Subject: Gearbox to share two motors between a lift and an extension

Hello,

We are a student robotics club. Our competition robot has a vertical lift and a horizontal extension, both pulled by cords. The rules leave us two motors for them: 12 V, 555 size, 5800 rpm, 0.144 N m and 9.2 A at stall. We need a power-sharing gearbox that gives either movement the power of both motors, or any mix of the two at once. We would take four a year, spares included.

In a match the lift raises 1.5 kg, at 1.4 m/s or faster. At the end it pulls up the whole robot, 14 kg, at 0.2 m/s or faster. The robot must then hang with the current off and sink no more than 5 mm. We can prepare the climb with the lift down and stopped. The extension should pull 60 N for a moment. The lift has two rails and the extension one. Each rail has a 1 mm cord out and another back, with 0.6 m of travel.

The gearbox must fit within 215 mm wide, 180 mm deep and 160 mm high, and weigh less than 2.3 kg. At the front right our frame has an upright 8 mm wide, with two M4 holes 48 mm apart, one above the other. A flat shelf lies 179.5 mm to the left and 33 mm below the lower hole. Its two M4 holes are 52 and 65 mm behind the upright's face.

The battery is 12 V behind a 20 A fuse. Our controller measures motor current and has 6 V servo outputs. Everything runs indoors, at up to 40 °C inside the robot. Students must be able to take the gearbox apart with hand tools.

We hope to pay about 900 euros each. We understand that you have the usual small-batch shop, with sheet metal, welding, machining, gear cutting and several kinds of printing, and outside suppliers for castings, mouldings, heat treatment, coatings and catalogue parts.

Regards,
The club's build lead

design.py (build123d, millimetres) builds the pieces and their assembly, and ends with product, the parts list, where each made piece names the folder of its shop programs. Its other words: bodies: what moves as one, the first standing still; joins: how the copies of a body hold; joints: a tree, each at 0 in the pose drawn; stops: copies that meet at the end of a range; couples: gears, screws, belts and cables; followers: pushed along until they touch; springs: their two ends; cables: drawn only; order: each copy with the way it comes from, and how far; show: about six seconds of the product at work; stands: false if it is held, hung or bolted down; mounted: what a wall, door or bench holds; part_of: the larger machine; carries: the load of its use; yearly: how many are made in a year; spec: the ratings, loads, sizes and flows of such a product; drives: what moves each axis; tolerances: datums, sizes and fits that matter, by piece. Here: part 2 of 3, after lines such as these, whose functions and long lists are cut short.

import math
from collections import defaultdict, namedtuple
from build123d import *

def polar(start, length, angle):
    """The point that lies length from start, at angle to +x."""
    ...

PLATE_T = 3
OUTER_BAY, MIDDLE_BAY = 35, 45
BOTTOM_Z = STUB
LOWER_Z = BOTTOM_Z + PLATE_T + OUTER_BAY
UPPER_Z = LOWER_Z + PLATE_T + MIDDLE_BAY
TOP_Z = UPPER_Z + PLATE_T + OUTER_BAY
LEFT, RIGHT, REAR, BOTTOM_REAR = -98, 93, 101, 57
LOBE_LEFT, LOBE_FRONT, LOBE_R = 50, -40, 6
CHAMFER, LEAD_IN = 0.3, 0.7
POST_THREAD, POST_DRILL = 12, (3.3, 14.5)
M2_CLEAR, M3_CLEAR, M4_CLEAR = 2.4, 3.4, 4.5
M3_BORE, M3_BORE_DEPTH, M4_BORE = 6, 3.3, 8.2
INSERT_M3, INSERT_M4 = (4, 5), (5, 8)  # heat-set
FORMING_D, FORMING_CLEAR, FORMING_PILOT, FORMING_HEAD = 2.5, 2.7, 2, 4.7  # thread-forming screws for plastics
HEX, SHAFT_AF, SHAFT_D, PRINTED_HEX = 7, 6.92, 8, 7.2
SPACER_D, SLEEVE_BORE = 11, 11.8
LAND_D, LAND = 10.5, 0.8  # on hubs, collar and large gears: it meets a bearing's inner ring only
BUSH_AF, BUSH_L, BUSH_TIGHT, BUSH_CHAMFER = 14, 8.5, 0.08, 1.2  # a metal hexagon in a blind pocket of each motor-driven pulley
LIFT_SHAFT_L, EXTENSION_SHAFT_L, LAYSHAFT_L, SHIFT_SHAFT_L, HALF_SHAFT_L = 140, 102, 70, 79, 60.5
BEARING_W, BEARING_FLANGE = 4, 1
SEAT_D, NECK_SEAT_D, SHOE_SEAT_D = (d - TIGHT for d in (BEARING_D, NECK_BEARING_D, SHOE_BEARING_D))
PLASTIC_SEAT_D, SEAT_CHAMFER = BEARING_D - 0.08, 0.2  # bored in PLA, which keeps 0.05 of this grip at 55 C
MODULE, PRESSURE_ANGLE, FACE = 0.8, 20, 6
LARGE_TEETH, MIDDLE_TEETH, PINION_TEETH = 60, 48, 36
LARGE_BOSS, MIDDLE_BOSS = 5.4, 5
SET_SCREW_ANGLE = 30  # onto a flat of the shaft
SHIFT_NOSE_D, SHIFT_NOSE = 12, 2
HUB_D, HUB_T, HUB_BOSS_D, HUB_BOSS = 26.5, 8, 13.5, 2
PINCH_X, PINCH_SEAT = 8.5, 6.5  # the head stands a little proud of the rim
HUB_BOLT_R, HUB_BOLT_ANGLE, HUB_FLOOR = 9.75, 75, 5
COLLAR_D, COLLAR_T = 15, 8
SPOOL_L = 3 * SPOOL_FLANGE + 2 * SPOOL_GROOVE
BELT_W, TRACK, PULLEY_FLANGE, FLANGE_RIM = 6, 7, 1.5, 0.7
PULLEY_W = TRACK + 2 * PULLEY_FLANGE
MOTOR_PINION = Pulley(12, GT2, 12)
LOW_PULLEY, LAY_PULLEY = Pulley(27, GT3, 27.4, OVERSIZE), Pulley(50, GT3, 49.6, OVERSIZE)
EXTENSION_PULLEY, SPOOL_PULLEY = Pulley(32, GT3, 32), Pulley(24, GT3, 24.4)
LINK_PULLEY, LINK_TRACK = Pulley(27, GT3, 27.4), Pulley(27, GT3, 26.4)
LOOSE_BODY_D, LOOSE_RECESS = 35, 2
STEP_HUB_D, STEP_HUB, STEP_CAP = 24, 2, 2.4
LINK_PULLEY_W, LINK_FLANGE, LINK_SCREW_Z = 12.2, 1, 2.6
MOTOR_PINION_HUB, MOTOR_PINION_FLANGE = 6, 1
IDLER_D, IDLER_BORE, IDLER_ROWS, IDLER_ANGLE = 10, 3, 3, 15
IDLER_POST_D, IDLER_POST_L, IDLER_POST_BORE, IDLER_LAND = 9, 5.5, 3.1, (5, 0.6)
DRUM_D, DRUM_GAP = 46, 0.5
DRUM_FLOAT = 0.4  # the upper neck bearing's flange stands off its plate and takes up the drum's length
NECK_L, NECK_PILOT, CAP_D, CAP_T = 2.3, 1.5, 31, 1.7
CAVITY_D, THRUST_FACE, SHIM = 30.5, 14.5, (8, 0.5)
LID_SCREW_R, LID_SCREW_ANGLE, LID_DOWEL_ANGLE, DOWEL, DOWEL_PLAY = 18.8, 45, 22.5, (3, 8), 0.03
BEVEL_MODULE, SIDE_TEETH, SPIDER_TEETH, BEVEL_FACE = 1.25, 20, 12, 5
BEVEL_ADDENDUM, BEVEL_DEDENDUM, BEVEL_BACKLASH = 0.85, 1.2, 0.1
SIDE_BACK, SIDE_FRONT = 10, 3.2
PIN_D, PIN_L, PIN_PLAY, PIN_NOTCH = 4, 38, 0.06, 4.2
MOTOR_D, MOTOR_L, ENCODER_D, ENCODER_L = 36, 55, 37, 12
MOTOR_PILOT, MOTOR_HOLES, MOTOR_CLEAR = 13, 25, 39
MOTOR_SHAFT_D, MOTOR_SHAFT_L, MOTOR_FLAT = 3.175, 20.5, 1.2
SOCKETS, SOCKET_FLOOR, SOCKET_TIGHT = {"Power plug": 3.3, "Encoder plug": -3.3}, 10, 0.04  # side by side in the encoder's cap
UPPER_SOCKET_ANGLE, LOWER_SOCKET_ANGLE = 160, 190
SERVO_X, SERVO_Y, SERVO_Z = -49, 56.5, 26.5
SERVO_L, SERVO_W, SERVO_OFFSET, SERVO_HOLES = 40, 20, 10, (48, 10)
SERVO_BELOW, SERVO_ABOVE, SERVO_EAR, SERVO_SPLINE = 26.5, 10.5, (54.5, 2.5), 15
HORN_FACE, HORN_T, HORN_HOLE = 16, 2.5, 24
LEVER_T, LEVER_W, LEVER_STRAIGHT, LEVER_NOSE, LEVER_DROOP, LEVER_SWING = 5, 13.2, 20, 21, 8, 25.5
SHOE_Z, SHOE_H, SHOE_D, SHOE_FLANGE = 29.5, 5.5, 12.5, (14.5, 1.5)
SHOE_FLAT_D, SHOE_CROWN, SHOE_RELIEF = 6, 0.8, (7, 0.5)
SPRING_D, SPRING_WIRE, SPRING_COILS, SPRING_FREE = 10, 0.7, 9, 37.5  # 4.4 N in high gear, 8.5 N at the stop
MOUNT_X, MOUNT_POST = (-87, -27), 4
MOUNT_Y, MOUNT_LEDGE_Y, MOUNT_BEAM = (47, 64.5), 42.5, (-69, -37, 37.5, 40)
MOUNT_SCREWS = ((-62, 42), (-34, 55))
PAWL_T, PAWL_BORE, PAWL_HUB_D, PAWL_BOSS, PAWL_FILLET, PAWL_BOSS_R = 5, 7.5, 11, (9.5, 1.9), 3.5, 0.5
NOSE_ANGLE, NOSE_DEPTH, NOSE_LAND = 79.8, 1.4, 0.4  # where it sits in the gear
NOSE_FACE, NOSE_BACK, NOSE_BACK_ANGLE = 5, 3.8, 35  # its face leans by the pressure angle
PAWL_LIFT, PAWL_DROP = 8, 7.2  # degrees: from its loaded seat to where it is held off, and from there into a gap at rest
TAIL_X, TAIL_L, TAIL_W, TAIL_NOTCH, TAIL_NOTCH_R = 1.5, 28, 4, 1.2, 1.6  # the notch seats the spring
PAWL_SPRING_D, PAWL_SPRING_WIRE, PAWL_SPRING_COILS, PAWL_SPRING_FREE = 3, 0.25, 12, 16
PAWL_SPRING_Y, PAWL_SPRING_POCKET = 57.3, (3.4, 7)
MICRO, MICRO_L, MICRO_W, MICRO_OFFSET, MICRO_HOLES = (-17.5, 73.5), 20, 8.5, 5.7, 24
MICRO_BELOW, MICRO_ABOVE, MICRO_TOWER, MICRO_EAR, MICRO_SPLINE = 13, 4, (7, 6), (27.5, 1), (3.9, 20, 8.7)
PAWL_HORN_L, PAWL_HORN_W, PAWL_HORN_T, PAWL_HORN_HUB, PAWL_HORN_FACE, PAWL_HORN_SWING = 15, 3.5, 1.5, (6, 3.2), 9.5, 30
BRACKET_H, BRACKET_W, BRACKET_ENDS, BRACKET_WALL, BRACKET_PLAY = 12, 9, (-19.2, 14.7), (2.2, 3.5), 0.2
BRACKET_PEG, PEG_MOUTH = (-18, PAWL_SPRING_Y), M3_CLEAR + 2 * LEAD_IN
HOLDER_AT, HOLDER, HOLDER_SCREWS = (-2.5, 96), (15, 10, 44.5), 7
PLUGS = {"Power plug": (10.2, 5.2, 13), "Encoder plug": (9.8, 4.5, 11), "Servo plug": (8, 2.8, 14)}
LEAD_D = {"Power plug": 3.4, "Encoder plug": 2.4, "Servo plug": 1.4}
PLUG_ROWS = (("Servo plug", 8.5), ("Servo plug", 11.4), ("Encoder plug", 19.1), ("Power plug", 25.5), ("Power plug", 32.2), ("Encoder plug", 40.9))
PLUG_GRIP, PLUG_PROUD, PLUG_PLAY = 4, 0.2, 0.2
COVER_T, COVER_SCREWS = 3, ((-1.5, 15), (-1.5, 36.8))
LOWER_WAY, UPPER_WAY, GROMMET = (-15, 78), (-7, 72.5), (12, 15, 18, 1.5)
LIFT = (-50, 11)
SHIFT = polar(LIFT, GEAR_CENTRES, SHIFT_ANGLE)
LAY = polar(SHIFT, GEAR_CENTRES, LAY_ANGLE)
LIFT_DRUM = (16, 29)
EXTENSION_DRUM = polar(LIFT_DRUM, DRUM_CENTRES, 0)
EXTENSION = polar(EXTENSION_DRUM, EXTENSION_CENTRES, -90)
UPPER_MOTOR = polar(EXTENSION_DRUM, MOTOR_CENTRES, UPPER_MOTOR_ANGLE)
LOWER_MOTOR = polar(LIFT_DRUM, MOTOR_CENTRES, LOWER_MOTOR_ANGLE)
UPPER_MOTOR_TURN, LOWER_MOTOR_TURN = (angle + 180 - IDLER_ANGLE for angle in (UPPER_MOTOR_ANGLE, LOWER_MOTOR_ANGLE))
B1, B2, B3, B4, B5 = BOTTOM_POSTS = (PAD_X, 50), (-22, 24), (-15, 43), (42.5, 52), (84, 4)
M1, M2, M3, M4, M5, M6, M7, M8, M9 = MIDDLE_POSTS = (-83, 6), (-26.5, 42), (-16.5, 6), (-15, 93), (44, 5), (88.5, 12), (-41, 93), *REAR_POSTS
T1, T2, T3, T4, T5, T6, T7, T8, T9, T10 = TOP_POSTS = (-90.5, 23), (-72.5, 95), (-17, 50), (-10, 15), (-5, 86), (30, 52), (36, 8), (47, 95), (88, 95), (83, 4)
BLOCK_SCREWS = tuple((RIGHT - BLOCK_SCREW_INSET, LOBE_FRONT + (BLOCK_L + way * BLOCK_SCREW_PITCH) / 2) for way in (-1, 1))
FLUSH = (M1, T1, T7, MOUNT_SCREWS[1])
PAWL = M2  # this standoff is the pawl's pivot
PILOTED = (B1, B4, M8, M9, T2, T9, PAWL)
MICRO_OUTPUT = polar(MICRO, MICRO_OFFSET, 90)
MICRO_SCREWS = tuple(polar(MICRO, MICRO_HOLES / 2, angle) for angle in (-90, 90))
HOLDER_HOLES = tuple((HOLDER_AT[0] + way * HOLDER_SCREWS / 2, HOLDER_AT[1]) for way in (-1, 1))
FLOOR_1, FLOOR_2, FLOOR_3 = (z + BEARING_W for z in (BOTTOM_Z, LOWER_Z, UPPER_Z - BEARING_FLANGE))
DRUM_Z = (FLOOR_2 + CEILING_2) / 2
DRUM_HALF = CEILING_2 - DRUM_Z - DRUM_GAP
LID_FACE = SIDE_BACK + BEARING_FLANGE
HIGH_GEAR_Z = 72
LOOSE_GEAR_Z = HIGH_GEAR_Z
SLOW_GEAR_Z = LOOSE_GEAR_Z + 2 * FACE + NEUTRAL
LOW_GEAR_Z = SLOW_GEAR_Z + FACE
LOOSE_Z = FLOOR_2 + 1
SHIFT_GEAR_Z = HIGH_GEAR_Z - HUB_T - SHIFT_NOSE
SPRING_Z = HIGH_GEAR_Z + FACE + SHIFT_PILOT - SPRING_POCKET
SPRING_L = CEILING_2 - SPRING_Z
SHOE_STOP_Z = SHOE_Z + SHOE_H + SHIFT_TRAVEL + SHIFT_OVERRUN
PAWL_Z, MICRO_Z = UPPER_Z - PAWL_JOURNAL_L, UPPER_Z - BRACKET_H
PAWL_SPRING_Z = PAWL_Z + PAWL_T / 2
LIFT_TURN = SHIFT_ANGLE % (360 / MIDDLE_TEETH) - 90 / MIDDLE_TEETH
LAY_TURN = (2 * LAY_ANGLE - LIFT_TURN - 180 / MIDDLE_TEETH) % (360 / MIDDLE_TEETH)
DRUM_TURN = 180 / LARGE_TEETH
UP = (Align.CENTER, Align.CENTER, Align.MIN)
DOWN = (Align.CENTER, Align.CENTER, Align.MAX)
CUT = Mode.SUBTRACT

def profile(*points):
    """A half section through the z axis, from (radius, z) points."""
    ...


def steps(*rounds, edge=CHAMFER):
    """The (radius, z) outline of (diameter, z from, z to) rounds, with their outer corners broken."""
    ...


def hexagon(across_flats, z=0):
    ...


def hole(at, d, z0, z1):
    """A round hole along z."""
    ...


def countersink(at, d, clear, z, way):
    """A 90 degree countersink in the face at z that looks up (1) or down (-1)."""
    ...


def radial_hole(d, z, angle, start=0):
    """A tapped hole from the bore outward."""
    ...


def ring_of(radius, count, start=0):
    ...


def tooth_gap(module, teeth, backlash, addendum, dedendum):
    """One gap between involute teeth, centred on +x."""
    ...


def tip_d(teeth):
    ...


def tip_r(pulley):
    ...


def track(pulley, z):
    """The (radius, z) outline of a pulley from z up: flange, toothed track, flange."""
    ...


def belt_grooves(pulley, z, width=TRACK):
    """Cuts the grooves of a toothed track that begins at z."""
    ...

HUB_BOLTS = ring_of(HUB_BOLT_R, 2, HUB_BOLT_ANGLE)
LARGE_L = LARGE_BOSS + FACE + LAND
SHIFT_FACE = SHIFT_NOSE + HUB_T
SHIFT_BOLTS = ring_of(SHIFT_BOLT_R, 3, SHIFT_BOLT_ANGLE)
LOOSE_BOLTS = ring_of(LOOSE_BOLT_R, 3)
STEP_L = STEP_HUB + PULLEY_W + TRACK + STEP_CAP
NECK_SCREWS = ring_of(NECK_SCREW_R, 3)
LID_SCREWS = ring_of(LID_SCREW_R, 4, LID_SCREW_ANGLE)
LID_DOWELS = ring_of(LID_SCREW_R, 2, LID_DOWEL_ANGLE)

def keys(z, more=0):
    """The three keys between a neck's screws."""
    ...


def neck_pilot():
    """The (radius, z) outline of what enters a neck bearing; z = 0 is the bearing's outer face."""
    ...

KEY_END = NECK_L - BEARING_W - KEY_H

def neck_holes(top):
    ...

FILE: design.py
def make_neck_pulley(pulley):
    top = DRUM_GAP + PULLEY_W
    with BuildPart() as part:
        revolve(profile(*neck_pilot(), *track(pulley, DRUM_GAP), (0, top)), Axis.Z)
        extrude(keys(-NECK_PILOT), KEY_END + NECK_PILOT)
        chamfer(part.edges().group_by(Axis.Z)[0], 0.4)
        neck_holes(top)
        belt_grooves(pulley, DRUM_GAP + PULLEY_FLANGE)
    return part.part


def make_low_gear_pulley():
    return make_neck_pulley(LOW_PULLEY)


def make_extension_pulley():
    return make_neck_pulley(EXTENSION_PULLEY)


def make_cross_pin():
    """Two are halved into a cross"""
    with BuildPart() as part:
        revolve(profile(*steps((PIN_D - PIN_PLAY, -PIN_L / 2, PIN_L / 2))), Axis.Z)
        Box(PIN_D, 2 * PIN_D, PIN_NOTCH, align=(Align.MIN, Align.CENTER, Align.CENTER), mode=CUT)
    return part.part


def make_bevel(teeth, mate, front, back, hub_d):
    """A straight bevel gear with the apex at the origin and a tooth on +x"""
    cone = math.atan2(teeth, mate)
    reach = BEVEL_MODULE * math.hypot(teeth, mate) / 2
    toe = 1 - BEVEL_FACE / reach
    along, outward = Vector(math.sin(cone), 0, math.cos(cone)), Vector(math.cos(cone), 0, -math.sin(cone))
    tip, root = (along * reach + outward * h * BEVEL_MODULE for h in (BEVEL_ADDENDUM, -BEVEL_DEDENDUM - 0.3))
    virtual = teeth / math.cos(cone)
    gap = Pos(-BEVEL_MODULE * virtual / 2, 0) * tooth_gap(BEVEL_MODULE, virtual, BEVEL_BACKLASH, BEVEL_ADDENDUM, BEVEL_DEDENDUM).face()
    ends = [Plane(along * reach * f, x_dir=outward, z_dir=along) * gap.transform_geometry(Matrix([[f, 0, 0, 0], [0, f, 0, 0], [0, 0, f, 0]])) for f in (toe - 0.08, 1.05)]
    cutter = Solid.make_loft([end.outer_wire() for end in ends], ruled=True)
    nose = [(0, front), (hub_d / 2, front), (hub_d / 2, root.Z * toe)] if front else [(0, root.Z * toe)]
    with BuildPart() as part:
        revolve(profile(*nose, (root.X * toe, root.Z * toe), (tip.X * toe, tip.Z * toe), (tip.X, tip.Z), (root.X, root.Z), (hub_d / 2, root.Z),
                        (hub_d / 2, back), (0, back)), Axis.Z)
        with PolarLocations(0, teeth, 180 / teeth):
            add(cutter, mode=CUT)
        if front:
            extrude(hexagon(HEX), back, mode=CUT)
        else:
            hole((0, 0), PIN_D, 0, back)
    return part.part


def make_side_gear():
    return make_bevel(SIDE_TEETH, SPIDER_TEETH, SIDE_FRONT, SIDE_BACK, SPACER_D)


def make_spider_gear():
    return make_bevel(SPIDER_TEETH, SIDE_TEETH, 0, THRUST_FACE - SHIM[1] - 0.1, SHIM[0])


# ---------------------------------------------------------------- shifter

def shoe_outline():
    r, flange, under = SHOE_D / 2, SHOE_FLANGE[0] / 2, SHOE_H - SHOE_FLANGE[1]
    return [(0, 0), (SHOE_FLAT_D / 2, 0), (r, SHOE_CROWN), (r, under), (flange, under), (flange, SHOE_H - CHAMFER), (flange - CHAMFER, SHOE_H), (0, SHOE_H)]


def make_shift_shoe():
    """Stands still on the lever while the shift shaft spins in its bearing."""
    with BuildPart() as part:
        revolve(profile(*shoe_outline()), Axis.Z)
        hole((0, 0), SHOE_SEAT_D, SHOE_H - BEARING_W, SHOE_H)
        hole((0, 0), SHOE_RELIEF[0], SHOE_H - BEARING_W - SHOE_RELIEF[1], SHOE_H)
        countersink((0, 0), SHOE_SEAT_D + 2 * CHAMFER, SHOE_SEAT_D - 1, SHOE_H, 1)
    return part.part


def make_shift_lever():
    with BuildPart() as part:
        with BuildSketch():
            Circle(LEVER_W / 2)
            Rectangle(LEVER_STRAIGHT, LEVER_W, align=(Align.MIN, Align.CENTER))
            with Locations((LEVER_STRAIGHT, 0)):
                Ellipse(LEVER_NOSE, LEVER_W / 2)
        extrude(amount=LEVER_T)
        hole((HORN_HOLE, 0), M4_CLEAR, 0, LEVER_T)
        hole((0, 0), M3_CLEAR, 0, LEVER_T)
        hole((0, 0), M3_BORE + 0.4, LEVER_T - 2, LEVER_T)
    return part.part


SERVO_EARS = [(SERVO_OFFSET + i * SERVO_HOLES[0] / 2, j * SERVO_HOLES[1] / 2) for i in (-1, 1) for j in (-1, 1)]


def make_servo_mount():
    """Hangs under the lower plate from z = 0; its ledge stops the shift shoe."""
    foot, middle = BOTTOM_Z + PLATE_T + 0.2 - LOWER_Z, SERVO_X - SERVO_OFFSET
    lintel = SERVO_Z + SERVO_W / 2 + 0.3 - LOWER_Z

    def block(x0, x1, y0, y1, z0, z1, mode=Mode.ADD):
        with Locations((x0, y0, z0)):
            Box(x1 - x0, y1 - y0, z1 - z0, align=Align.MIN, mode=mode)

    with BuildPart() as part:
        block(*MOUNT_X, *MOUNT_Y, foot, 0)
        block(MOUNT_X[0], MOUNT_BEAM[0], MOUNT_LEDGE_Y, MOUNT_Y[0], SHOE_STOP_Z - LOWER_Z, 0)
        block(*MOUNT_BEAM[:3], MOUNT_Y[0], MOUNT_BEAM[3] - LOWER_Z, 0)
        block(middle - SERVO_L / 2 - 0.3, middle + SERVO_L / 2 + 0.3, *MOUNT_Y, foot, lintel, CUT)
        block(MOUNT_X[0], MOUNT_X[1] - MOUNT_POST, MOUNT_Y[0], SERVO_Y, foot, lintel, CUT)
        for x, z in SERVO_EARS:
            with Locations(Location((SERVO_X - x, SERVO_Y, SERVO_Z + z - LOWER_Z), (-90, 0, 0))):
                Cylinder(INSERT_M3[0] / 2, MOUNT_Y[1] - SERVO_Y, align=UP, mode=CUT)
        for at in MOUNT_SCREWS:
            hole(at, INSERT_M4[0], 0, -INSERT_M4[1] - 1)
        for at in (LAY, SHIFT):
            hole(at, SLEEVE_BORE + 1, 0, -1)
    return part.part


def make_shift_spring():
    with BuildPart() as part:
        Cylinder(SPRING_D / 2, SPRING_L, align=UP)
        hole((0, 0), SPRING_D - 2 * SPRING_WIRE, 0, SPRING_L)
    return part.part


# ---------------------------------------------------------------- climb lock

TAIL_END = (PAWL[0] + TAIL_X, PAWL[1] + TAIL_L)
NOTCH_FLOOR = TAIL_X + TAIL_W / 2 - TAIL_NOTCH
POCKET_FLOOR = PAWL_SPRING_POCKET[1] - BRACKET_W / 2
PAWL_SPRING_ENDS = [(x, PAWL_SPRING_Y, PAWL_SPRING_Z) for x in (PAWL[0] + NOTCH_FLOOR, MICRO[0] + POCKET_FLOOR)]
PAWL_SPRING_L = math.dist(*PAWL_SPRING_ENDS)


def angle_to(start, end):
    return math.degrees(math.atan2(end[1] - start[1], end[0] - start[0]))


def pawl_outline(notch=True):
    """About its pivot, held off the gear: hub, arm with its nose, and the tail for spring and horn."""
    seated = polar(LIFT, tip_d(LARGE_TEETH) / 2 - NOSE_DEPTH, NOSE_ANGLE)
    tip, out = polar((0, 0), math.dist(PAWL, seated), angle_to(PAWL, seated) - PAWL_LIFT), NOSE_ANGLE - PAWL_LIFT
    toe, heel = (polar(tip, NOSE_LAND / 2, out + side) for side in (90, -90))
    brow, throat = polar(toe, NOSE_FACE, out + PRESSURE_ANGLE), polar(heel, NOSE_BACK, out - NOSE_BACK_ANGLE)
    r, left, right = PAWL_HUB_D / 2, TAIL_X - TAIL_W / 2, TAIL_X + TAIL_W / 2
    under = polar((0, 0), r, angle_to((0, 0), throat) + math.degrees(math.acos(r / math.hypot(*throat))))
    crook, waist = (left, r + 0.5), (right, math.sqrt(r ** 2 - right ** 2))
    with BuildSketch() as sketch:
        with BuildLine():
            Polyline((left, TAIL_L), crook, brow, toe, heel, throat, under)
            ThreePointArc(under, (r, 0), waist)
            Line(waist, (right, TAIL_L))
            ThreePointArc((right, TAIL_L), (TAIL_X, TAIL_L + TAIL_W / 2), (left, TAIL_L))
        make_face()
        fillet([sketch.vertices().sort_by_distance(corner)[0] for corner in (crook, throat, waist)], PAWL_FILLET)
        fillet(sketch.vertices().sort_by_distance(brow)[0], 1)
        if notch:
            with Locations((NOTCH_FLOOR, PAWL_SPRING_Y - PAWL[1])):
                RectangleRounded(TAIL_W, PAWL_SPRING_D + 2 * TAIL_NOTCH_R, TAIL_NOTCH_R, align=(Align.MIN, Align.CENTER), mode=CUT)
    return sketch.sketch


def make_pawl():
    """Its boss keeps arm and tail off the upper plate"""
    top = PAWL_T + PAWL_BOSS[1]
    with BuildPart() as part:
        extrude(pawl_outline(), PAWL_T, dir=(0, 0, 1))
        Cylinder(PAWL_BOSS[0] / 2, top, align=UP)
        fillet([e for e in part.edges().filter_by(GeomType.CIRCLE).group_by(Axis.Z)[1] if e.is_closed], PAWL_BOSS_R)
        hole((0, 0), PAWL_BORE, 0, top)
        countersink((0, 0), PAWL_BORE + 2 * SEAT_CHAMFER, PAWL_BORE - 1, 0, -1)
    return part.part


def make_pawl_bracket():
    """Stands on the servo's ears at z = 0, about the middle between them; a peg sets it on the upper plate, and a pocket guides the spring"""
    (front, rear), (wall, wall_h), spring_y = BRACKET_ENDS, BRACKET_WALL, PAWL_SPRING_Y - MICRO[1]
    side, room = MICRO_W / 2 + BRACKET_PLAY, MICRO_L + 2 * BRACKET_PLAY
    with BuildPart() as part:
        with Locations((-BRACKET_W / 2, front)):
            Box(BRACKET_W / 2 + side + wall, rear - front, BRACKET_H, align=Align.MIN)
        chamfer(part.edges().filter_by(Axis.Z).group_by(Axis.Y)[-1], 2)
        with Locations((side, 0)):
            Box(2 * BRACKET_W, room, BRACKET_H, align=(Align.MAX, Align.CENTER, Align.MIN), mode=CUT)
        with Locations((0, 0, wall_h)):
            Box(2 * BRACKET_W, room, BRACKET_H, align=UP, mode=CUT)
        with Locations((BRACKET_PEG[0] - MICRO[0], spring_y, BRACKET_H)):
            Cylinder(M3_CLEAR / 2 - 0.1, PLATE_T - 0.6, align=UP)
        chamfer(part.edges().sort_by(Axis.Z)[-1], CHAMFER)
        for _, y in MICRO_SCREWS:
            hole((0, y - MICRO[1]), M2_CLEAR, 0, BRACKET_H)
        with Locations(Location((POCKET_FLOOR, spring_y, PAWL_SPRING_Z - MICRO_Z), (0, -90, 0))):
            Cylinder(PAWL_SPRING_POCKET[0] / 2, PAWL_SPRING_POCKET[1], align=UP, mode=CUT)
    return part.part


def make_pawl_spring():
    with BuildPart() as part:
        Cylinder(PAWL_SPRING_D / 2, PAWL_SPRING_L, align=UP)
        hole((0, 0), PAWL_SPRING_D - 2 * PAWL_SPRING_WIRE, 0, PAWL_SPRING_L)
    return part.part


# ---------------------------------------------------------------- plug holder

def plug_section(name, less=0):
    """Two cut corners key each plug."""
    with BuildSketch() as sketch:
        Rectangle(PLUGS[name][0] - less, PLUGS[name][1] - less)
        chamfer(sketch.vertices().group_by(Axis.X)[-1], PLUGS[name][1] / 4)
    return sketch.sketch


COVER_X, PLUG_TAIL_Y = HOLDER[0] / 2 + PLUG_PROUD, HOLDER[1] / 2 - PLUG_GRIP


def plug_x(name):
    return COVER_X - PLUGS[name][0] / 2


def make_plug_holder():
    """A comb that takes the six plugs and their leads from the side; the plugs' noses stand free for the host's sockets"""
    with BuildPart() as part:
        Box(*HOLDER, align=UP)
        for name, z in PLUG_ROWS:
            width, thick, _ = PLUGS[name]
            with Locations((COVER_X, PLUG_TAIL_Y, z)):
                Box(width, PLUG_GRIP, thick + PLUG_PLAY, align=(Align.MAX, Align.MIN, Align.CENTER), mode=CUT)
            with Locations((plug_x(name) - LEAD_D[name] / 2 - PLUG_PLAY, 0, z)):
                Box(width, HOLDER[1], LEAD_D[name] + 2 * PLUG_PLAY, align=(Align.MIN, Align.CENTER, Align.CENTER), mode=CUT)
        with Locations(*(Location((COVER_X, y, z), (0, 90, 0)) for y, z in COVER_SCREWS)):
            Cylinder(FORMING_PILOT / 2, 8, align=DOWN, mode=CUT)
        for x, y in HOLDER_HOLES:
            hole((x - HOLDER_AT[0], y - HOLDER_AT[1]), INSERT_M3[0], 0, INSERT_M3[1] + 1)
    return part.part


def make_plug_cover():
    """Two screws draw it onto the plugs' tails; its x runs down the holder"""
    with BuildPart() as part:
        Box(HOLDER[2] - PLUG_PLAY, HOLDER[1], COVER_T, align=(Align.MIN, Align.CENTER, Align.MIN))
        for y, z in COVER_SCREWS:
            hole((HOLDER[2] - z, y), FORMING_CLEAR, 0, COVER_T)
            countersink((HOLDER[2] - z, y), FORMING_HEAD, FORMING_CLEAR, COVER_T, 1)
    return part.part


# ---------------------------------------------------------------- bought parts

def make_plug(name):
    with BuildPart() as part:
        extrude(plug_section(name), -PLUGS[name][2])
        Box(PLUGS[name][0] - 3, PLUGS[name][1] - 1.6, 5, align=DOWN, mode=CUT)
    return part.part


def make_grommet():
    bore, neck_d, lip_d, lip = GROMMET
    with BuildPart() as part:
        revolve(profile(*steps((lip_d, -lip, 0), (neck_d, 0, PLATE_T), (lip_d, PLATE_T, PLATE_T + lip), edge=0.5)), Axis.Z)
        hole((0, 0), bore, -lip, PLATE_T + lip)
    return part.part


def make_standoff(length):
    with BuildPart() as part:
        extrude(hexagon(HEX), length)
        hole((0, 0), 4, 0, POST_THREAD)
        hole((0, 0), 4, length - POST_THREAD, length)
    return part.part


def make_outer_ring(race_d, d, flange_d=None):
    """The flange is on top."""
    r, shield, under = race_d / 2 + 0.02, race_d / 2 + 0.7, BEARING_W - BEARING_FLANGE
    raceway = [(r, 2.52), (r + 0.5, 2.52), (r + 0.5, 1.48), (r, 1.48)]
    flange = [(d / 2, under), (flange_d / 2, under), (flange_d / 2, BEARING_W)] if flange_d else [(d / 2, BEARING_W)]
    with BuildPart() as part:
        revolve(profile((shield, 0), (d / 2, 0), *flange, (shield, BEARING_W), (shield, BEARING_W - 0.3), (r, BEARING_W - 0.3), *raceway,
                        (r, 0.3), (shield, 0.3)), Axis.Z)
    return part.part


def make_inner_ring(race_d, bore=None):
    with BuildPart() as part:
        revolve(profile(*steps((race_d, 0, 1.5), (race_d + 1, 1.5, 2.5), (race_d, 2.5, BEARING_W), edge=0)), Axis.Z)
        if bore:
            hole((0, 0), bore, 0, BEARING_W)
        else:
            extrude(hexagon(HEX), BEARING_W, mode=CUT)
    return part.part


def make_button_screw(d, length):
    head, high = 1.9 * d / 2, 0.55 * d
    with BuildPart() as part:
        with BuildSketch(Plane.XZ):
            with BuildLine():
                Polyline((0.39 * d, high), (0, high), (0, -length), (0.39 * d, -length), (d / 2, 0.12 * d - length), (d / 2, 0), (head, 0), (head, 0.15 * high))
                RadiusArc((head, 0.15 * high), (0.39 * d, high), -1.1 * d)
            make_face()
        revolve(axis=Axis.Z)
        extrude(hexagon({3: 2, 4: 2.5}[d], high), -0.33 * d, mode=CUT)
    return part.part


def make_flush_screw(d, length, head):
    with BuildPart() as part:
        revolve(profile((0, 0), (head / 2, 0), (d / 2, (d - head) / 2), (d / 2, 0.1 * d - length), (0.4 * d, -length), (0, -length)), Axis.Z)
        extrude(hexagon({2.5: 1.5, 3: 2, 4: 2.5}[d]), -0.35 * d, mode=CUT)
    return part.part


def make_cap_screw(length, d=3):
    head, key, socket_depth, edge = {1.6: (3, 1.5, 0.9, 0.15), 2: (3.8, 1.5, 1.1, 0.2), 3: (5.5, 2.5, 1.6, 0.25)}[d]
    with BuildPart() as part:
        revolve(profile(*steps((d, -length, 0), (head, 0, d), edge=edge)), Axis.Z)
        extrude(hexagon(key, d), -socket_depth, mode=CUT)
    return part.part


def make_set_screw(d, length):
    with BuildPart() as part:
        revolve(profile((0, 0), (d / 2, 0), (d / 2, 0.12 * d - length), (0.39 * d, -length), (0, -length)), Axis.Z)
        extrude(hexagon(d / 2), -0.39 * d, mode=CUT)
    return part.part


def make_lock_nut():
    with BuildPart() as part:
        extrude(hexagon(7), 3.2)
        revolve(profile((0, 3.2), (3.3, 3.2), (3.3, 4.5), (2.8, 5), (0, 5)), Axis.Z)
        hole((0, 0), 4, 0, 5)
    return part.part


def make_sleeve(d, bore, z0, z1):
    """An insert or a shim."""
    with BuildPart() as part:
        revolve(profile((bore / 2, z0), (d / 2, z0), (d / 2, z1), (bore / 2, z1)), Axis.Z)
    return part.part


def make_dowel():
    with BuildPart() as part:
        revolve(profile(*steps((DOWEL[0], 0, DOWEL[1]))), Axis.Z)
    return part.part


def make_belt(wheels, belt):
    """A belt round (centre, radius of its toothed side) wheels, counter-clockwise; an idler on its back has a negative radius.
    It lies about its middle plane, and its teeth are left off"""
    pairs = list(zip(wheels, wheels[1:] + wheels[:1]))
    leaves = [math.degrees(math.atan2(b[1] - a[1], b[0] - a[0]) - math.acos((ra - rb) / math.dist(a, b))) for (a, ra), (b, rb) in pairs]
    with BuildPart() as part:
        with BuildSketch():
            for more, mode in ((belt.back, Mode.ADD), (0, CUT)):
                with BuildLine():
                    for k, ((a, ra), (b, rb)) in enumerate(pairs):
                        wrap = (leaves[k] - leaves[k - 1]) % math.copysign(360, ra)
                        ThreePointArc(*(polar(a, ra + more, leaves[k] - share * wrap) for share in (1, 0.5, 0)))
                        Line(polar(a, ra + more, leaves[k]), polar(b, rb + more, leaves[k]))
                make_face(mode=mode)
        extrude(amount=BELT_W / 2, both=True)
    return part.part


def make_link_pulley():
    rim, tip, top = LINK_PULLEY.flange_d / 2, tip_r(LINK_PULLEY), LINK_PULLEY_W
    with BuildPart() as part:
        revolve(profile((0, 0), (tip, 0), (rim, 0.3), (rim, LINK_FLANGE), (tip, LINK_FLANGE), (tip, top - LINK_FLANGE), (rim, top - LINK_FLANGE),
                        (rim, top - 0.3), (tip, top), (0, top)), Axis.Z)
        extrude(hexagon(HEX), top, mode=CUT)
        belt_grooves(LINK_PULLEY, LINK_FLANGE, top - 2 * LINK_FLANGE)
        radial_hole(3, LINK_SCREW_Z, SET_SCREW_ANGLE)
    return part.part


def make_motor_pinion():
    top = MOTOR_PINION_HUB + TRACK
    with BuildPart() as part:
        revolve(profile(*steps((MOTOR_PINION.flange_d, 0, MOTOR_PINION_HUB), (2 * tip_r(MOTOR_PINION), MOTOR_PINION_HUB, top),
                               (MOTOR_PINION.flange_d, top, top + MOTOR_PINION_FLANGE), edge=0)), Axis.Z)
        hole((0, 0), MOTOR_SHAFT_D + 0.02, 0, top + MOTOR_PINION_FLANGE)
        radial_hole(3, MOTOR_PINION_HUB / 2, 0)
        belt_grooves(MOTOR_PINION, MOTOR_PINION_HUB)
    return part.part


MOTOR_SCREWS = ring_of(MOTOR_HOLES / 2, 2)


def make_motor():
    with BuildPart() as part:
        revolve(profile(*steps((MOTOR_D, -MOTOR_L, 0), (MOTOR_PILOT - 0.04, 0, PLATE_T), edge=0.5)), Axis.Z)
        hole((0, 0), MOTOR_SHAFT_D + 0.05, 5 - MOTOR_L, PLATE_T)
        for at in MOTOR_SCREWS:
            hole(at, 3, 0, -5)
    return part.part


def socket(name):
    """Where a plug's nose lies in the encoder's cap; it comes in along -x, on edge."""
    return Location((SOCKET_FLOOR, SOCKETS[name], -ENCODER_L / 2), (0, -90, 0))


def make_motor_encoder():
    with BuildPart() as part:
        Cylinder(ENCODER_D / 2, ENCODER_L, align=DOWN)
        fillet(part.edges().sort_by(Axis.Z)[0], 0.8)
        for name in SOCKETS:
            extrude(socket(name) * plug_section(name, SOCKET_TIGHT), -ENCODER_D / 2, mode=CUT)
    return part.part


def make_motor_rotor():
    with BuildPart() as part:
        revolve(profile(*steps((MOTOR_SHAFT_D, 5 - MOTOR_L, MOTOR_SHAFT_L))), Axis.Z)
        with Locations((MOTOR_FLAT, 0, PLATE_T + 1)):
            Box(2, 4, MOTOR_SHAFT_L, align=(Align.MIN, Align.CENTER, Align.MIN), mode=CUT)
    return part.part

def spline(z, d=6, teeth=25):
    with BuildSketch(Plane.XY.offset(z)) as sketch:
        Polygon(*(polar((0, 0), d / 2 - d / 20 * (k % 2), 180 * k / teeth) for k in range(2 * teeth)), align=None)
    return sketch.sketch


def make_servo():
    """z = 0 is the back of its ears; the output is on the z axis."""
    with BuildPart() as part:
        with BuildSketch(Plane.XY.offset(-SERVO_BELOW)):
            with Locations((SERVO_OFFSET, 0)):
                RectangleRounded(SERVO_L, SERVO_W, 1.5)
        extrude(amount=SERVO_BELOW + SERVO_ABOVE)
        with BuildSketch():
            with Locations((SERVO_OFFSET, 0)):
                RectangleRounded(SERVO_EAR[0], SERVO_W - 1, 1.5)
        extrude(amount=SERVO_EAR[1])
        Cylinder(6.5, SERVO_ABOVE + 1, align=UP)
        hole((0, 0), 6.1, 0, SERVO_ABOVE + 1)
        for at in SERVO_EARS:
            hole(at, 4, 0, SERVO_EAR[1])
    return part.part


def make_servo_output():
    with BuildPart() as part:
        Cylinder(3, SERVO_ABOVE + 1, align=UP)
        extrude(spline(SERVO_ABOVE + 1), SERVO_SPLINE - SERVO_ABOVE - 1)
        hole((0, 0), 3, SERVO_SPLINE - 6, SERVO_SPLINE)
    return part.part


def make_servo_horn():
    with BuildPart() as part:
        with BuildSketch(Plane.XY.offset(HORN_FACE)):
            with Locations((HORN_HOLE / 2, 0)):
                SlotCenterToCenter(HORN_HOLE, 8)
        extrude(amount=-HORN_T)
        with Locations((0, 0, HORN_FACE)):
            Cylinder(4.5, HORN_FACE - SERVO_ABOVE - 1.3, align=DOWN)
        extrude(spline(SERVO_SPLINE), -5, mode=CUT)
        hole((0, 0), M3_CLEAR, 0, HORN_FACE)
        hole((HORN_HOLE, 0), 4.2, 0, HORN_FACE)
    return part.part


MICRO_SHAFT_D, MICRO_TEETH, MICRO_TOP = MICRO_SPLINE


def make_pawl_servo():
    """z = 0 is the face of its ears; the output stands toward +y"""
    with BuildPart() as part:
        with BuildSketch(Plane.XY.offset(-MICRO_BELOW)):
            RectangleRounded(MICRO_W, MICRO_L, 0.8)
        extrude(amount=MICRO_BELOW + MICRO_ABOVE)
        chamfer(part.edges().group_by(Axis.Z)[-1], 0.5)
        with BuildSketch():
            RectangleRounded(MICRO_W - 1, MICRO_EAR[0], 0.8)
        extrude(amount=-MICRO_EAR[1])
        with Locations((0, MICRO_OFFSET)):
            Cylinder(MICRO_TOWER[0] / 2, MICRO_TOWER[1], align=UP)
        hole((0, MICRO_OFFSET), MICRO_SHAFT_D + 0.1, 0, MICRO_TOWER[1])
        for _, y in MICRO_SCREWS:
            hole((0, y - MICRO[1]), 2.2, 0, -MICRO_EAR[1])
    return part.part


def make_pawl_servo_output():
    with BuildPart() as part:
        Cylinder(MICRO_SHAFT_D / 2, MICRO_TOWER[1], align=UP)
        extrude(spline(MICRO_TOWER[1], MICRO_SHAFT_D, MICRO_TEETH), MICRO_TOP - MICRO_TOWER[1])
        hole((0, 0), 1.6, MICRO_TOP - 4.5, MICRO_TOP)
    return part.part


def make_pawl_horn():
    with BuildPart() as part:
        with BuildSketch(Plane.XY.offset(PAWL_HORN_FACE)):
            with Locations((PAWL_HORN_L / 2, 0)):
                SlotCenterToCenter(PAWL_HORN_L, PAWL_HORN_W)
        extrude(amount=-PAWL_HORN_T)
        with Locations((0, 0, PAWL_HORN_FACE)):
            Cylinder(PAWL_HORN_HUB[0] / 2, PAWL_HORN_HUB[1], align=DOWN)
        extrude(spline(MICRO_TOP, MICRO_SHAFT_D, MICRO_TEETH), -PAWL_HORN_HUB[1], mode=CUT)
        hole((0, 0), 1.8, 0, PAWL_HORN_FACE)
    return part.part


# ---------------------------------------------------------------- where each copy sits, in the order of assembly

PLACES, BODIES, JOINS, ORDER, JOINTS, COUPLES = defaultdict(list), defaultdict(list, frame=[]), [], [], [], []
ABOVE, BELOW, FLIP = (0, 0, 1), (0, 0, -1), Rot(180, 0, 0)
CLEAR = 160


def at(axis, z, turn=0):
    return Pos(*axis, z) * Rot(0, 0, turn)


def way_of(place):
    """Where a piece's own z axis points."""
    return [round(v, 6) for v in place.z_axis.direction]


def fit(piece, place, body="frame"):
    """Enters one more copy of a piece, and gives its name."""
    PLACES[piece].append(place)
    BODIES[body].append(f"{piece}-{len(PLACES[piece])}")
    return BODIES[body][-1]


def put(steps_so_far, copies, way=None, travel=CLEAR):
    steps_so_far.append({"put": copies, **({"from": way, "travel": travel} if way else {})})


def add_on(steps_so_far, piece, place, body="frame", way=None, travel=CLEAR):
    """Fits one copy in a step of its own."""
    copy = fit(piece, place, body)
    put(steps_so_far, [copy], way, travel)
    return copy


def drive_in(steps_so_far, piece, places, body="frame", host=None, travel=CLEAR):
    """Screws, or inserts pressed into a host, that all go in from their heads' side."""
    copies = [fit(piece, place, body) for place in places]
    put(steps_so_far, copies, way_of(places[0]), travel)
    JOINS.extend([copy, host, "press"] for copy in copies if host)
    return copies


def group(name, its_steps, steps_so_far, way):
    """What was built aside goes in as one."""
    ORDER.append({"group": name, "steps": its_steps})
    put(steps_so_far, [f"@{name}"], way)


def bearing(steps_so_far, place, host, turning, still="frame", kind="Shaft bearing"):
    """Presses a bearing into its host from the flange's side."""
    outer, inner = fit(f"{kind} outer ring", place, still), fit(f"{kind} inner ring", place, turning)
    put(steps_so_far, [outer, inner], way_of(place))
    JOINS.append([outer, host, "press"])
    return inner


def spacer(steps_so_far, length, place, body, way):
    return add_on(steps_so_far, f"Spacer {length}", place, body, way)


def set_screw(steps_so_far, place, z, body, size=(3, 8), angle=SET_SCREW_ANGLE, seat=SHAFT_AF / 2):
    where = place * Rot(0, 0, angle) * Location((seat + size[1], 0, z), (0, 90, 0))
    drive_in(steps_so_far, f"Set screw M{size[0]}x{size[1]}", [where], body, travel=18)


def hubbed(steps_so_far, name, piece, face, body, shaft, way, boss_in=True, twist=0):
    """A printed piece on a clamp hub, whose common face is at face; the two slide onto the shaft together."""
    aside, place = [], face * (Pos(0, 0, -HUB_T) if boss_in else FLIP)
    hub = add_on(aside, "Clamp hub", place, body)
    copy = add_on(aside, piece, face * Rot(0, 0, twist), body, way_of(face))
    drive_in(aside, "Button screw M4x12", [face * Pos(x, y if boss_in else -y, HUB_FLOOR) for x, y in HUB_BOLTS], body)
    drive_in(aside, "Cap screw M3x12", [place * Location((PINCH_X, -PINCH_SEAT, HUB_T / 2), (90, 0, 0))], body)
    group(name, aside, steps_so_far, way)
    JOINS.append([hub, shaft, "clamp"])
    return copy


def bushed(steps_so_far, piece, place, top, body, way):
    """A printed pulley, with a hexagon bush pressed in flush with its top."""
    aside = []
    pulley = add_on(aside, piece, place, body)
    JOINS.append([add_on(aside, "Hexagon bush", place * Pos(0, 0, top - BUSH_L), body, way_of(place)), pulley, "press"])
    group(piece.lower(), aside, steps_so_far, way)
    return pulley


def frame_screws(steps_so_far, points, plate_z, way):
    """M4 screws through a plate, with their heads on its upper (1) or lower (-1) face."""
    places = defaultdict(list)
    for p in points:
        piece = "Countersunk screw M4x8" if p in BLOCK_SCREWS else "Countersunk screw M4x10" if p in FLUSH else "Button screw M4x10"
        places[piece].append(at(p, plate_z + PLATE_T) if way > 0 else at(p, plate_z) * FLIP)
    for piece in places:
        drive_in(steps_so_far, piece, places[piece])


def standoffs(steps_so_far, points, z, length, way):
    pieces = ["Pawl post" if p == PAWL else f"{'Pilot standoff' if p in PILOTED else 'Standoff'} {length}" for p in points]
    put(steps_so_far, [fit(piece, at(p, z)) for piece, p in zip(pieces, points)], way)


def motor(steps_so_far, axis, z, turn, socket_angle, body, way):
    """A motor on its plate, by its rear screw until the idler's follows; its shaft's flat looks to the rear."""
    face, cap, rotor_place = (at(axis, z, angle) * (FLIP if way == ABOVE else Pos()) for angle in (turn, socket_angle, 90))
    cap *= Pos(0, 0, -MOTOR_L)
    copies = [fit("Motor", face), fit("Motor encoder", cap), fit("Motor rotor", rotor_place, body)]
    put(steps_so_far, copies, way)
    drive_in(steps_so_far, "Button screw M3x6", [face * Pos(*MOTOR_SCREWS[1], PLATE_T)])
    return copies[0], copies[2], rotor_place


def idler(name, face):
    """Bearings and post are threaded on their screw, which goes into the motor."""
    aside, foot = [], face * Pos(*MOTOR_SCREWS[0], PLATE_T)
    way, top = way_of(foot * FLIP), IDLER_POST_L + IDLER_ROWS * BEARING_W
    add_on(aside, "Button screw M3x25", foot * Pos(0, 0, top))
    rings = []
    for k in range(IDLER_ROWS):
        place = foot * Pos(0, 0, top - (k + 1) * BEARING_W)
        rings.append(fit("Idler bearing outer ring", place, name))
        put(aside, [rings[-1], fit("Idler bearing inner ring", place)], way)
    add_on(aside, "Idler post", foot, way=way)
    group(name, aside, ORDER, way_of(foot))
    return rings[1]


def pinion_screw(body):
    set_screw(ORDER, PLACES["Motor pinion"][-1], MOTOR_PINION_HUB / 2, body, (3, 4), 0, MOTOR_FLAT)


def belt(steps_so_far, piece, z):
    """A closed belt is looped round its pulleys while it is slack; "wound" is the nearest word"""
    steps_so_far.append({"put": [fit(piece, Pos(0, 0, z))], "in_place": "wound"})
    return f"{piece}-1"


def hinge(name, axis, z, on="frame", way=ABOVE, **more):
    JOINTS.append({"name": name, "type": "hinge", "on": on, "moves": name, "at": [*axis, z], "axis": way, **more})


def couple(follows, drive, between, **how):
    COUPLES.append({"follows": follows, "drive": drive, "between": between, **how})


def differential(steps_so_far, name, axis, turn, lid_piece):
    """Builds a drum through its open end."""
    drum, upper, lower = f"{name} drum", f"{name} upper half shaft", f"{name} lower half shaft"
    centre, aside = at(axis, DRUM_Z, turn), []
    under = centre * FLIP
    cup = add_on(aside, "Drum cup", centre, drum)
    drive_in(aside, "Insert M3", [under * Pos(*p, LID_FACE) for p in LID_SCREWS], drum, cup)
    drive_in(aside, "Dowel", [under * Pos(x, -y, LID_FACE - DOWEL[1] / 2) for x, y in LID_DOWELS], drum, cup)
    bearing(aside, centre * Pos(0, 0, SIDE_BACK + BEARING_W) * FLIP, cup, upper, drum)
    add_on(aside, "Half shaft", at(axis, TOP_Z + PLATE_T - HALF_SHAFT_L, turn), upper, ABOVE)
    side = add_on(aside, "Side gear", centre, upper, BELOW)
    hinge(drum, axis, DRUM_Z)
    hinge(upper, axis, DRUM_Z + LID_FACE, drum)
    hinge(lower, axis, DRUM_Z - LID_FACE, drum)
    for k, lie in enumerate((Rot(0, 90, 0), Rot(0, 0, 90) * Rot(0, -90, 0))):
        cross = []
        add_on(cross, "Cross pin", centre * lie, drum)
        for n in (k, k + 2):
            spider, arm = f"{name} spider {n + 1}", centre * Rot(0, 0, 90 * n) * Rot(0, 90, 0)
            gear = add_on(cross, "Spider gear", arm * Rot(0, 0, 180 / SPIDER_TEETH), spider, way_of(arm))
            add_on(cross, "Thrust shim", arm * Pos(0, 0, THRUST_FACE - SHIM[1]), drum, way_of(arm))
            hinge(spider, polar(axis, THRUST_FACE - BEVEL_FACE / 2, turn + 90 * n), DRUM_Z, drum, way_of(arm))
            couple(spider, upper, [gear, side], ratio=-SIDE_TEETH / SPIDER_TEETH)
        group(f"{name} cross {k + 1}", cross, aside, BELOW)
    add_on(aside, "Side gear", under, lower, BELOW)
    closing = []
    lid = add_on(closing, lid_piece, under, drum)
    bearing(closing, under * Pos(0, 0, SIDE_BACK + BEARING_W) * FLIP, lid, lower, drum)
    group(f"{name} lid", closing, aside, BELOW)
    drive_in(aside, "Countersunk screw M3x16", [under * Pos(*p, DRUM_HALF) for p in LID_SCREWS], drum)
    add_on(aside, "Half shaft", at(axis, BOTTOM_Z, turn), lower, BELOW)
    group(drum, aside, steps_so_far, ABOVE)
    return lid


def neck_screws(face, height, body):
    """They draw a pulley or cap toward the drum's neck, and so clamp the bearing's inner ring."""
    drive_in(ORDER, f"Plastics screw 2.5x{10 if height == CAP_T else 18}", [face * Pos(*p, DRUM_GAP + height) for p in NECK_SCREWS], body)


def neck_cap(face, body):
    add_on(ORDER, "Neck cap", face, body, way_of(face))
    neck_screws(face, CAP_T, body)


# The shafts that pass through plates: axis and timing
LIFT_AT, SHIFT_AT, LAY_AT, EXTENSION_AT = at(LIFT, 0, LIFT_TURN), at(SHIFT, 0, LIFT_TURN), at(LAY, 0, LAY_TURN), at(EXTENSION, 0)
FIRST_AT, SECOND_AT = at(LIFT_DRUM, 0), at(EXTENSION_DRUM, 0, DRUM_TURN)
SHAFTS = ((LIFT_AT, "lift"), (SHIFT_AT, "{} shift ring"), (LAY_AT, "layshaft"), (EXTENSION_AT, "extension"))
DRUMS = ((FIRST_AT, "lift drum"), (SECOND_AT, "extension drum"))


def on(shaft, z, turn=0):
    return shaft * Pos(0, 0, z) * Rot(0, 0, turn)


# Lower plate, with all that is screwed to it
lower_plate = add_on(ORDER, "Lower plate", Pos(0, 0, LOWER_Z))
lower_rings = [bearing(ORDER, on(shaft, LOWER_Z), lower_plate, body.format("lower")) for shaft, body in SHAFTS]
for drum_at, drum_body in DRUMS:
    bearing(ORDER, on(drum_at, LOWER_Z), lower_plate, drum_body, kind="Neck bearing")
ORDER.append({"put": [fit("Grommet", at(LOWER_WAY, LOWER_Z))], "from": ABOVE, "travel": CLEAR})
standoffs(ORDER, MIDDLE_POSTS, LOWER_Z + PLATE_T, MIDDLE_BAY, ABOVE)
frame_screws(ORDER, MIDDLE_POSTS, LOWER_Z, -1)
standoffs(ORDER, BOTTOM_POSTS, BOTTOM_Z + PLATE_T, OUTER_BAY, BELOW)
add_on(ORDER, "Mounting block", Pos(RIGHT, LOBE_FRONT, LOWER_Z), way=BELOW)
frame_screws(ORDER, BOTTOM_POSTS + BLOCK_SCREWS, LOWER_Z, 1)
lower_motor, lower_rotor, lower_rotor_at = motor(ORDER, LOWER_MOTOR, LOWER_Z + PLATE_T, LOWER_MOTOR_TURN, LOWER_SOCKET_ANGLE, "lower motor", ABOVE)

# Shift shaft with its shoe, then the servo under it. No press force passes the balls: the bearing goes onto the bare shaft by its inner ring;
# then the shaft hangs through an anvil with a hexagon hole, which backs the outer ring while the shoe is pressed on
aside, SHOE_SEAT = [], SHOE_Z + SHOE_H - BEARING_W
shift_shaft = add_on(aside, "Shift shaft", on(SHIFT_AT, SHOE_SEAT), "shift shaft")
shoe_outer, shoe_inner = (fit(f"Shoe bearing {ring} ring", at(SHIFT, SHOE_SEAT), body) for ring, body in (("outer", "shoe"), ("inner", "shift shaft")))
put(aside, [shoe_outer, shoe_inner], BELOW)
shoe = add_on(aside, "Shift shoe", at(SHIFT, SHOE_Z), "shoe", BELOW)
JOINS += [[shoe_inner, shift_shaft, "press"], [shoe_outer, shoe, "press"]]
group("shift shaft", aside, ORDER, BELOW)

aside, SERVO_AT = [], Pos(SERVO_X, SERVO_Y, SERVO_Z) * Rot(90, 0, 0) * Rot(0, 0, 180)
LEVER_AT, FRONT = SERVO_AT * Rot(0, 0, LEVER_DROOP), way_of(SERVO_AT)
mount = add_on(aside, "Servo mount", Pos(0, 0, LOWER_Z))
drive_in(aside, "Insert M4", [at(p, LOWER_Z) for p in MOUNT_SCREWS], host=mount)
drive_in(aside, "Insert M3", [SERVO_AT * Pos(*p) for p in SERVO_EARS], host=mount)
servo, servo_output = fit("Servo", SERVO_AT), fit("Servo output", LEVER_AT, "shift lever")
put(aside, [servo, servo_output], FRONT)
drive_in(aside, "Button screw M3x8", [SERVO_AT * Pos(*p, SERVO_EAR[1]) for p in SERVO_EARS])
arm = []
add_on(arm, "Servo horn", LEVER_AT, "shift lever")
lever = add_on(arm, "Shift lever", LEVER_AT * Pos(0, 0, HORN_FACE), "shift lever", FRONT)
drive_in(arm, "Button screw M4x14", [LEVER_AT * Pos(HORN_HOLE, 0, HORN_FACE - HORN_T) * FLIP], "shift lever")
drive_in(arm, "Lock nut M4", [LEVER_AT * Pos(HORN_HOLE, 0, HORN_FACE + LEVER_T)], "shift lever")
group("shift lever", arm, aside, FRONT)
drive_in(aside, "Button screw M3x8", [LEVER_AT * Pos(0, 0, HORN_FACE + LEVER_T - 2)], "shift lever")
ORDER += [{"group": "shifter", "steps": aside}, {"put": ["@shifter"], "path": [[0, 0, -5], [3, 0, 0], [0, CLEAR, 0]]}]
frame_screws(ORDER, MOUNT_SCREWS, LOWER_Z, 1)

# Middle bay: the high gear's pulley and gear run loose on the layshaft. A belt on fixed centres is looped round
# both of its pulleys aside, and the three go onto their shafts together
layshaft = add_on(ORDER, "Layshaft", on(LAY_AT, LOWER_Z), "layshaft", ABOVE)
spacer(ORDER, 2, on(LAY_AT, FLOOR_2), "layshaft", ABOVE)
aside, belted, LOOSE_TOP = [], [], on(LAY_AT, LOOSE_GEAR_Z)
loose_pulley = add_on(aside, "Loose pulley", on(LAY_AT, LOOSE_Z), "loose pulley")
drive_in(aside, "Insert M3", [LOOSE_TOP * Pos(*p) for p in LOOSE_BOLTS], "loose pulley", loose_pulley)
loose_gear = add_on(aside, "Loose gear", LOOSE_TOP, "loose pulley", ABOVE)
drive_in(aside, "Countersunk screw M3x12", [LOOSE_TOP * Pos(*p, FACE) for p in LOOSE_BOLTS], "loose pulley")
bearing(aside, on(LAY_AT, LOOSE_Z + LOOSE_RECESS - BEARING_FLANGE + BEARING_W) * FLIP, loose_pulley, "layshaft", "loose pulley")
bearing(aside, LOOSE_TOP * Pos(0, 0, FACE + BEARING_FLANGE - BEARING_W), loose_gear, "layshaft", "loose pulley")
group("loose pulley", aside, belted, None)
pulley_lid = differential(belted, "lift", LIFT_DRUM, 0, "Pulley lid")
high_belt = belt(belted, "High gear belt", DRUM_Z - LID_FACE - PULLEY_W / 2 + 0.3)
group("high gear drive", belted, ORDER, ABOVE)

# Sliding gears and spring
shift_spacer = add_on(ORDER, "Shift stop", on(SHIFT_AT, FLOOR_2), "shift shaft", ABOVE)
JOINS.append([shift_spacer, shift_shaft, "press"])
aside, CLUSTER_AT = [], on(SHIFT_AT, SHIFT_GEAR_Z, 120)
shift_gear = add_on(aside, "Shift gear", CLUSTER_AT, "shift shaft")
add_on(aside, "Shift pinion", CLUSTER_AT * Pos(0, 0, SHIFT_FACE + FACE), "shift shaft", ABOVE)
drive_in(aside, "Cap screw M3x16", [CLUSTER_AT * Pos(*p, SHIFT_NOSE + M3_BORE_DEPTH) * FLIP for p in SHIFT_BOLTS], "shift shaft")
group("sliding gears", aside, ORDER, ABOVE)
set_screw(ORDER, CLUSTER_AT, SHIFT_NOSE + HUB_T / 2, "shift shaft")
spring = add_on(ORDER, "Shift spring", at(SHIFT, SPRING_Z), "shift shaft", ABOVE)

# The slow gear is keyed to the layshaft
spacer(ORDER, 5.5, LOOSE_TOP * Pos(0, 0, FACE + BEARING_FLANGE), "layshaft", ABOVE)
SLOW_TOP = SLOW_GEAR_Z + FACE + MIDDLE_BOSS
add_on(ORDER, "Middle gear", on(LAY_AT, SLOW_TOP, 180) * FLIP, "layshaft", ABOVE)
set_screw(ORDER, PLACES["Middle gear"][-1], MIDDLE_BOSS / 2, "layshaft")
spacer(ORDER, 2, on(LAY_AT, SLOW_TOP), "layshaft", ABOVE)

# Lift shaft with its high and low gear
lift_shaft = add_on(ORDER, "Lift shaft", LIFT_AT, "lift", ABOVE)
spacer(ORDER, 12, on(LIFT_AT, FLOOR_2), "lift", ABOVE)
high_gear = add_on(ORDER, "Middle gear", on(LIFT_AT, HIGH_GEAR_Z - MIDDLE_BOSS), "lift", ABOVE)
set_screw(ORDER, PLACES["Middle gear"][-1], MIDDLE_BOSS / 2, "lift")
spacer(ORDER, 7, on(LIFT_AT, HIGH_GEAR_Z + FACE), "lift", ABOVE)
low_gear = add_on(ORDER, "Large gear", on(LIFT_AT, LOW_GEAR_Z - LARGE_BOSS), "lift", ABOVE)
set_screw(ORDER, PLACES["Large gear"][-1], LARGE_BOSS / 2, "lift")
pawl = add_on(ORDER, "Pawl", at(PAWL, PAWL_Z), "pawl", ABOVE)  # its journal and nose are greased

# The second differential and the extension spool
differential(ORDER, "extension", EXTENSION_DRUM, DRUM_TURN, "Plain lid")
extension_shaft = add_on(ORDER, "Extension shaft", EXTENSION_AT, "extension", ABOVE)
spacer(ORDER, 2, on(EXTENSION_AT, FLOOR_2), "extension", ABOVE)
EXTENSION_SPOOL_TOP = FLOOR_2 + 2 + SPOOL_L
extension_spool = hubbed(ORDER, "extension spool", "Spool", on(EXTENSION_AT, EXTENSION_SPOOL_TOP, 120) * FLIP, "extension", extension_shaft, ABOVE, twist=180)
spacer(ORDER, 8.6, on(EXTENSION_AT, EXTENSION_SPOOL_TOP + HUB_T + LAND), "extension", ABOVE)

# Upper plate, with the upper motor, the top bay's standoffs and the pawl's servo.
# A blade through a window of the plate holds the pawl's spring back, until it stands before its notch
aside = []
upper_plate = add_on(aside, "Upper plate", Pos(0, 0, UPPER_Z))
upper_rings = [bearing(aside, on(shaft, FLOOR_3) * FLIP, upper_plate, body.format("upper")) for shaft, body in SHAFTS]
for drum_at, drum_body in DRUMS:
    bearing(aside, on(drum_at, FLOOR_3 - DRUM_FLOAT) * FLIP, upper_plate, drum_body, kind="Neck bearing")
add_on(aside, "Grommet", at(UPPER_WAY, UPPER_Z), way=ABOVE)
standoffs(aside, TOP_POSTS, FLOOR_3, OUTER_BAY, ABOVE)
frame_screws(aside, TOP_POSTS, UPPER_Z, -1)
add_on(aside, "Mounting block", Pos(RIGHT, LOBE_FRONT, UPPER_Z), way=BELOW)
frame_screws(aside, BLOCK_SCREWS, UPPER_Z, 1)
upper_motor, upper_rotor, upper_rotor_at = motor(aside, UPPER_MOTOR, UPPER_Z, UPPER_MOTOR_TURN, UPPER_SOCKET_ANGLE, "upper motor", BELOW)
add_on(aside, "Pawl bracket", at(MICRO, MICRO_Z), way=BELOW)
pawl_spring = add_on(aside, "Pawl spring", Location(PAWL_SPRING_ENDS[1], (0, -90, 0)), way=(-1, 0, 0), travel=12)
HORN_TURN = angle_to(MICRO_OUTPUT, TAIL_END) - math.degrees(math.asin((TAIL_W + PAWL_HORN_W) / 2 / math.dist(MICRO_OUTPUT, TAIL_END)))
arm, HORN_AT = [], at(MICRO_OUTPUT, MICRO_Z, HORN_TURN)
pawl_servo, pawl_output = fit("Pawl servo", at(MICRO, MICRO_Z)), fit("Pawl servo output", HORN_AT, "pawl horn")
put(arm, [pawl_servo, pawl_output])
pawl_horn = add_on(arm, "Pawl horn", HORN_AT, "pawl horn", ABOVE)
drive_in(arm, "Cap screw M1.6x4", [HORN_AT * Pos(0, 0, PAWL_HORN_FACE)], "pawl horn")
group("pawl servo", arm, aside, BELOW)
drive_in(aside, "Cap screw M2x16", [at(p, MICRO_Z - MICRO_EAR[1]) * FLIP for p in MICRO_SCREWS])
group("upper plate", aside, ORDER, ABOVE)
frame_screws(ORDER, MIDDLE_POSTS, UPPER_Z, 1)

# Top bay: low gear belt, link belt, upper motor's belt, upper lift spool, the motors' plugs
belted, LOW_NECK = [], on(FIRST_AT, FLOOR_3 - DRUM_FLOAT)
low_pulley = add_on(belted, "Low gear pulley", LOW_NECK, "lift drum")
lay_pulley = hubbed(belted, "layshaft pulley", "Layshaft pulley", on(LAY_AT, FLOOR_3 + LAND + PULLEY_W, 300) * FLIP, "layshaft", layshaft, ABOVE)
low_belt = belt(belted, "Low gear belt", FLOOR_3 + 0.45 + PULLEY_W / 2)
group("low gear drive", belted, ORDER, ABOVE)
neck_screws(LOW_NECK, PULLEY_W, "lift drum")
neck_cap(on(SECOND_AT, FLOOR_3 - DRUM_FLOAT), "extension drum")
UPPER_SEAT = DRUM_Z + SIDE_BACK + BEARING_W
belted, STEP_Z, LINK_Z = [], UPPER_SEAT + 15, UPPER_SEAT + 24.4
spacer(ORDER, 15, on(SECOND_AT, UPPER_SEAT), "extension upper half shaft", ABOVE)
spacer(ORDER, 24.4, on(FIRST_AT, UPPER_SEAT), "lift upper half shaft", ABOVE)
step_pulley = bushed(belted, "Step pulley", on(SECOND_AT, STEP_Z), STEP_L, "extension upper half shaft", None)
UPPER_PINION_Z = STEP_Z + STEP_HUB + PULLEY_FLANGE - MOTOR_PINION_HUB - UPPER_Z
upper_pinion = add_on(belted, "Motor pinion", upper_rotor_at * Pos(0, 0, UPPER_PINION_Z), "upper motor", ABOVE)
upper_belt = belt(belted, "Upper motor belt", STEP_Z + STEP_HUB + PULLEY_W / 2)  # it lies under the link belt, and stays slack until its idler is on
link_pulley = add_on(belted, "Link pulley", on(FIRST_AT, LINK_Z, 60), "lift upper half shaft", ABOVE)
link_belt = belt(belted, "Link belt", STEP_Z + STEP_HUB + PULLEY_W + TRACK / 2)
group("link drive", belted, ORDER, ABOVE)
set_screw(ORDER, PLACES["Link pulley"][-1], LINK_SCREW_Z, "lift upper half shaft", (3, 4))  # it ends well under the belt's teeth
pinion_screw("upper motor")
upper_idler = idler("upper idler", PLACES["Motor"][1])
spacer(ORDER, 8.6, on(FIRST_AT, LINK_Z + LINK_PULLEY_W), "lift upper half shaft", ABOVE)
add_on(ORDER, "Collar", on(SECOND_AT, STEP_Z + STEP_L, 180), "extension upper half shaft", ABOVE)
set_screw(ORDER, PLACES["Collar"][-1], COLLAR_T / 2, "extension upper half shaft", (4, 4))
upper_spool = hubbed(ORDER, "upper lift spool", "Spool", on(LIFT_AT, FLOOR_3 + LAND + HUB_T, 120), "lift", lift_shaft, ABOVE, twist=180)
CAP_PLUGS = [{name: cap * socket(name) for name in SOCKETS} for cap in PLACES["Motor encoder"]]
for k, (places, way) in enumerate(zip(CAP_PLUGS, (ABOVE, BELOW))):
    for plug, place in places.items():
        copy = fit(plug, place)
        ORDER.append({"put": [copy], "path": [[10 * v for v in way_of(place * FLIP)], [CLEAR * v for v in way]]})
        JOINS.append([copy, f"Motor encoder-{k + 1}", "press"])
aside = []
top_plate = add_on(aside, "Top plate", Pos(0, 0, TOP_Z))
for shaft_at, shaft_body in ((LIFT_AT, "lift"), (FIRST_AT, "lift upper half shaft"), (SECOND_AT, "extension upper half shaft")):
    bearing(aside, on(shaft_at, TOP_Z + PLATE_T) * FLIP, top_plate, shaft_body)
group("top plate", aside, ORDER, ABOVE)
frame_screws(ORDER, TOP_POSTS, TOP_Z, 1)

# Bottom bay: extension belt, lower motor's belt, coupling gears, lower lift spool
neck_cap(on(FIRST_AT, LOWER_Z) * FLIP, "lift drum")
COUPLING_Z = FLOOR_1 + 4
INPUT_Z, DISC_Z = COUPLING_Z + LARGE_L, COUPLING_Z + 0.3 + HUB_BOSS + HUB_T
belted, EXTENSION_NECK = [], on(SECOND_AT, LOWER_Z) * FLIP
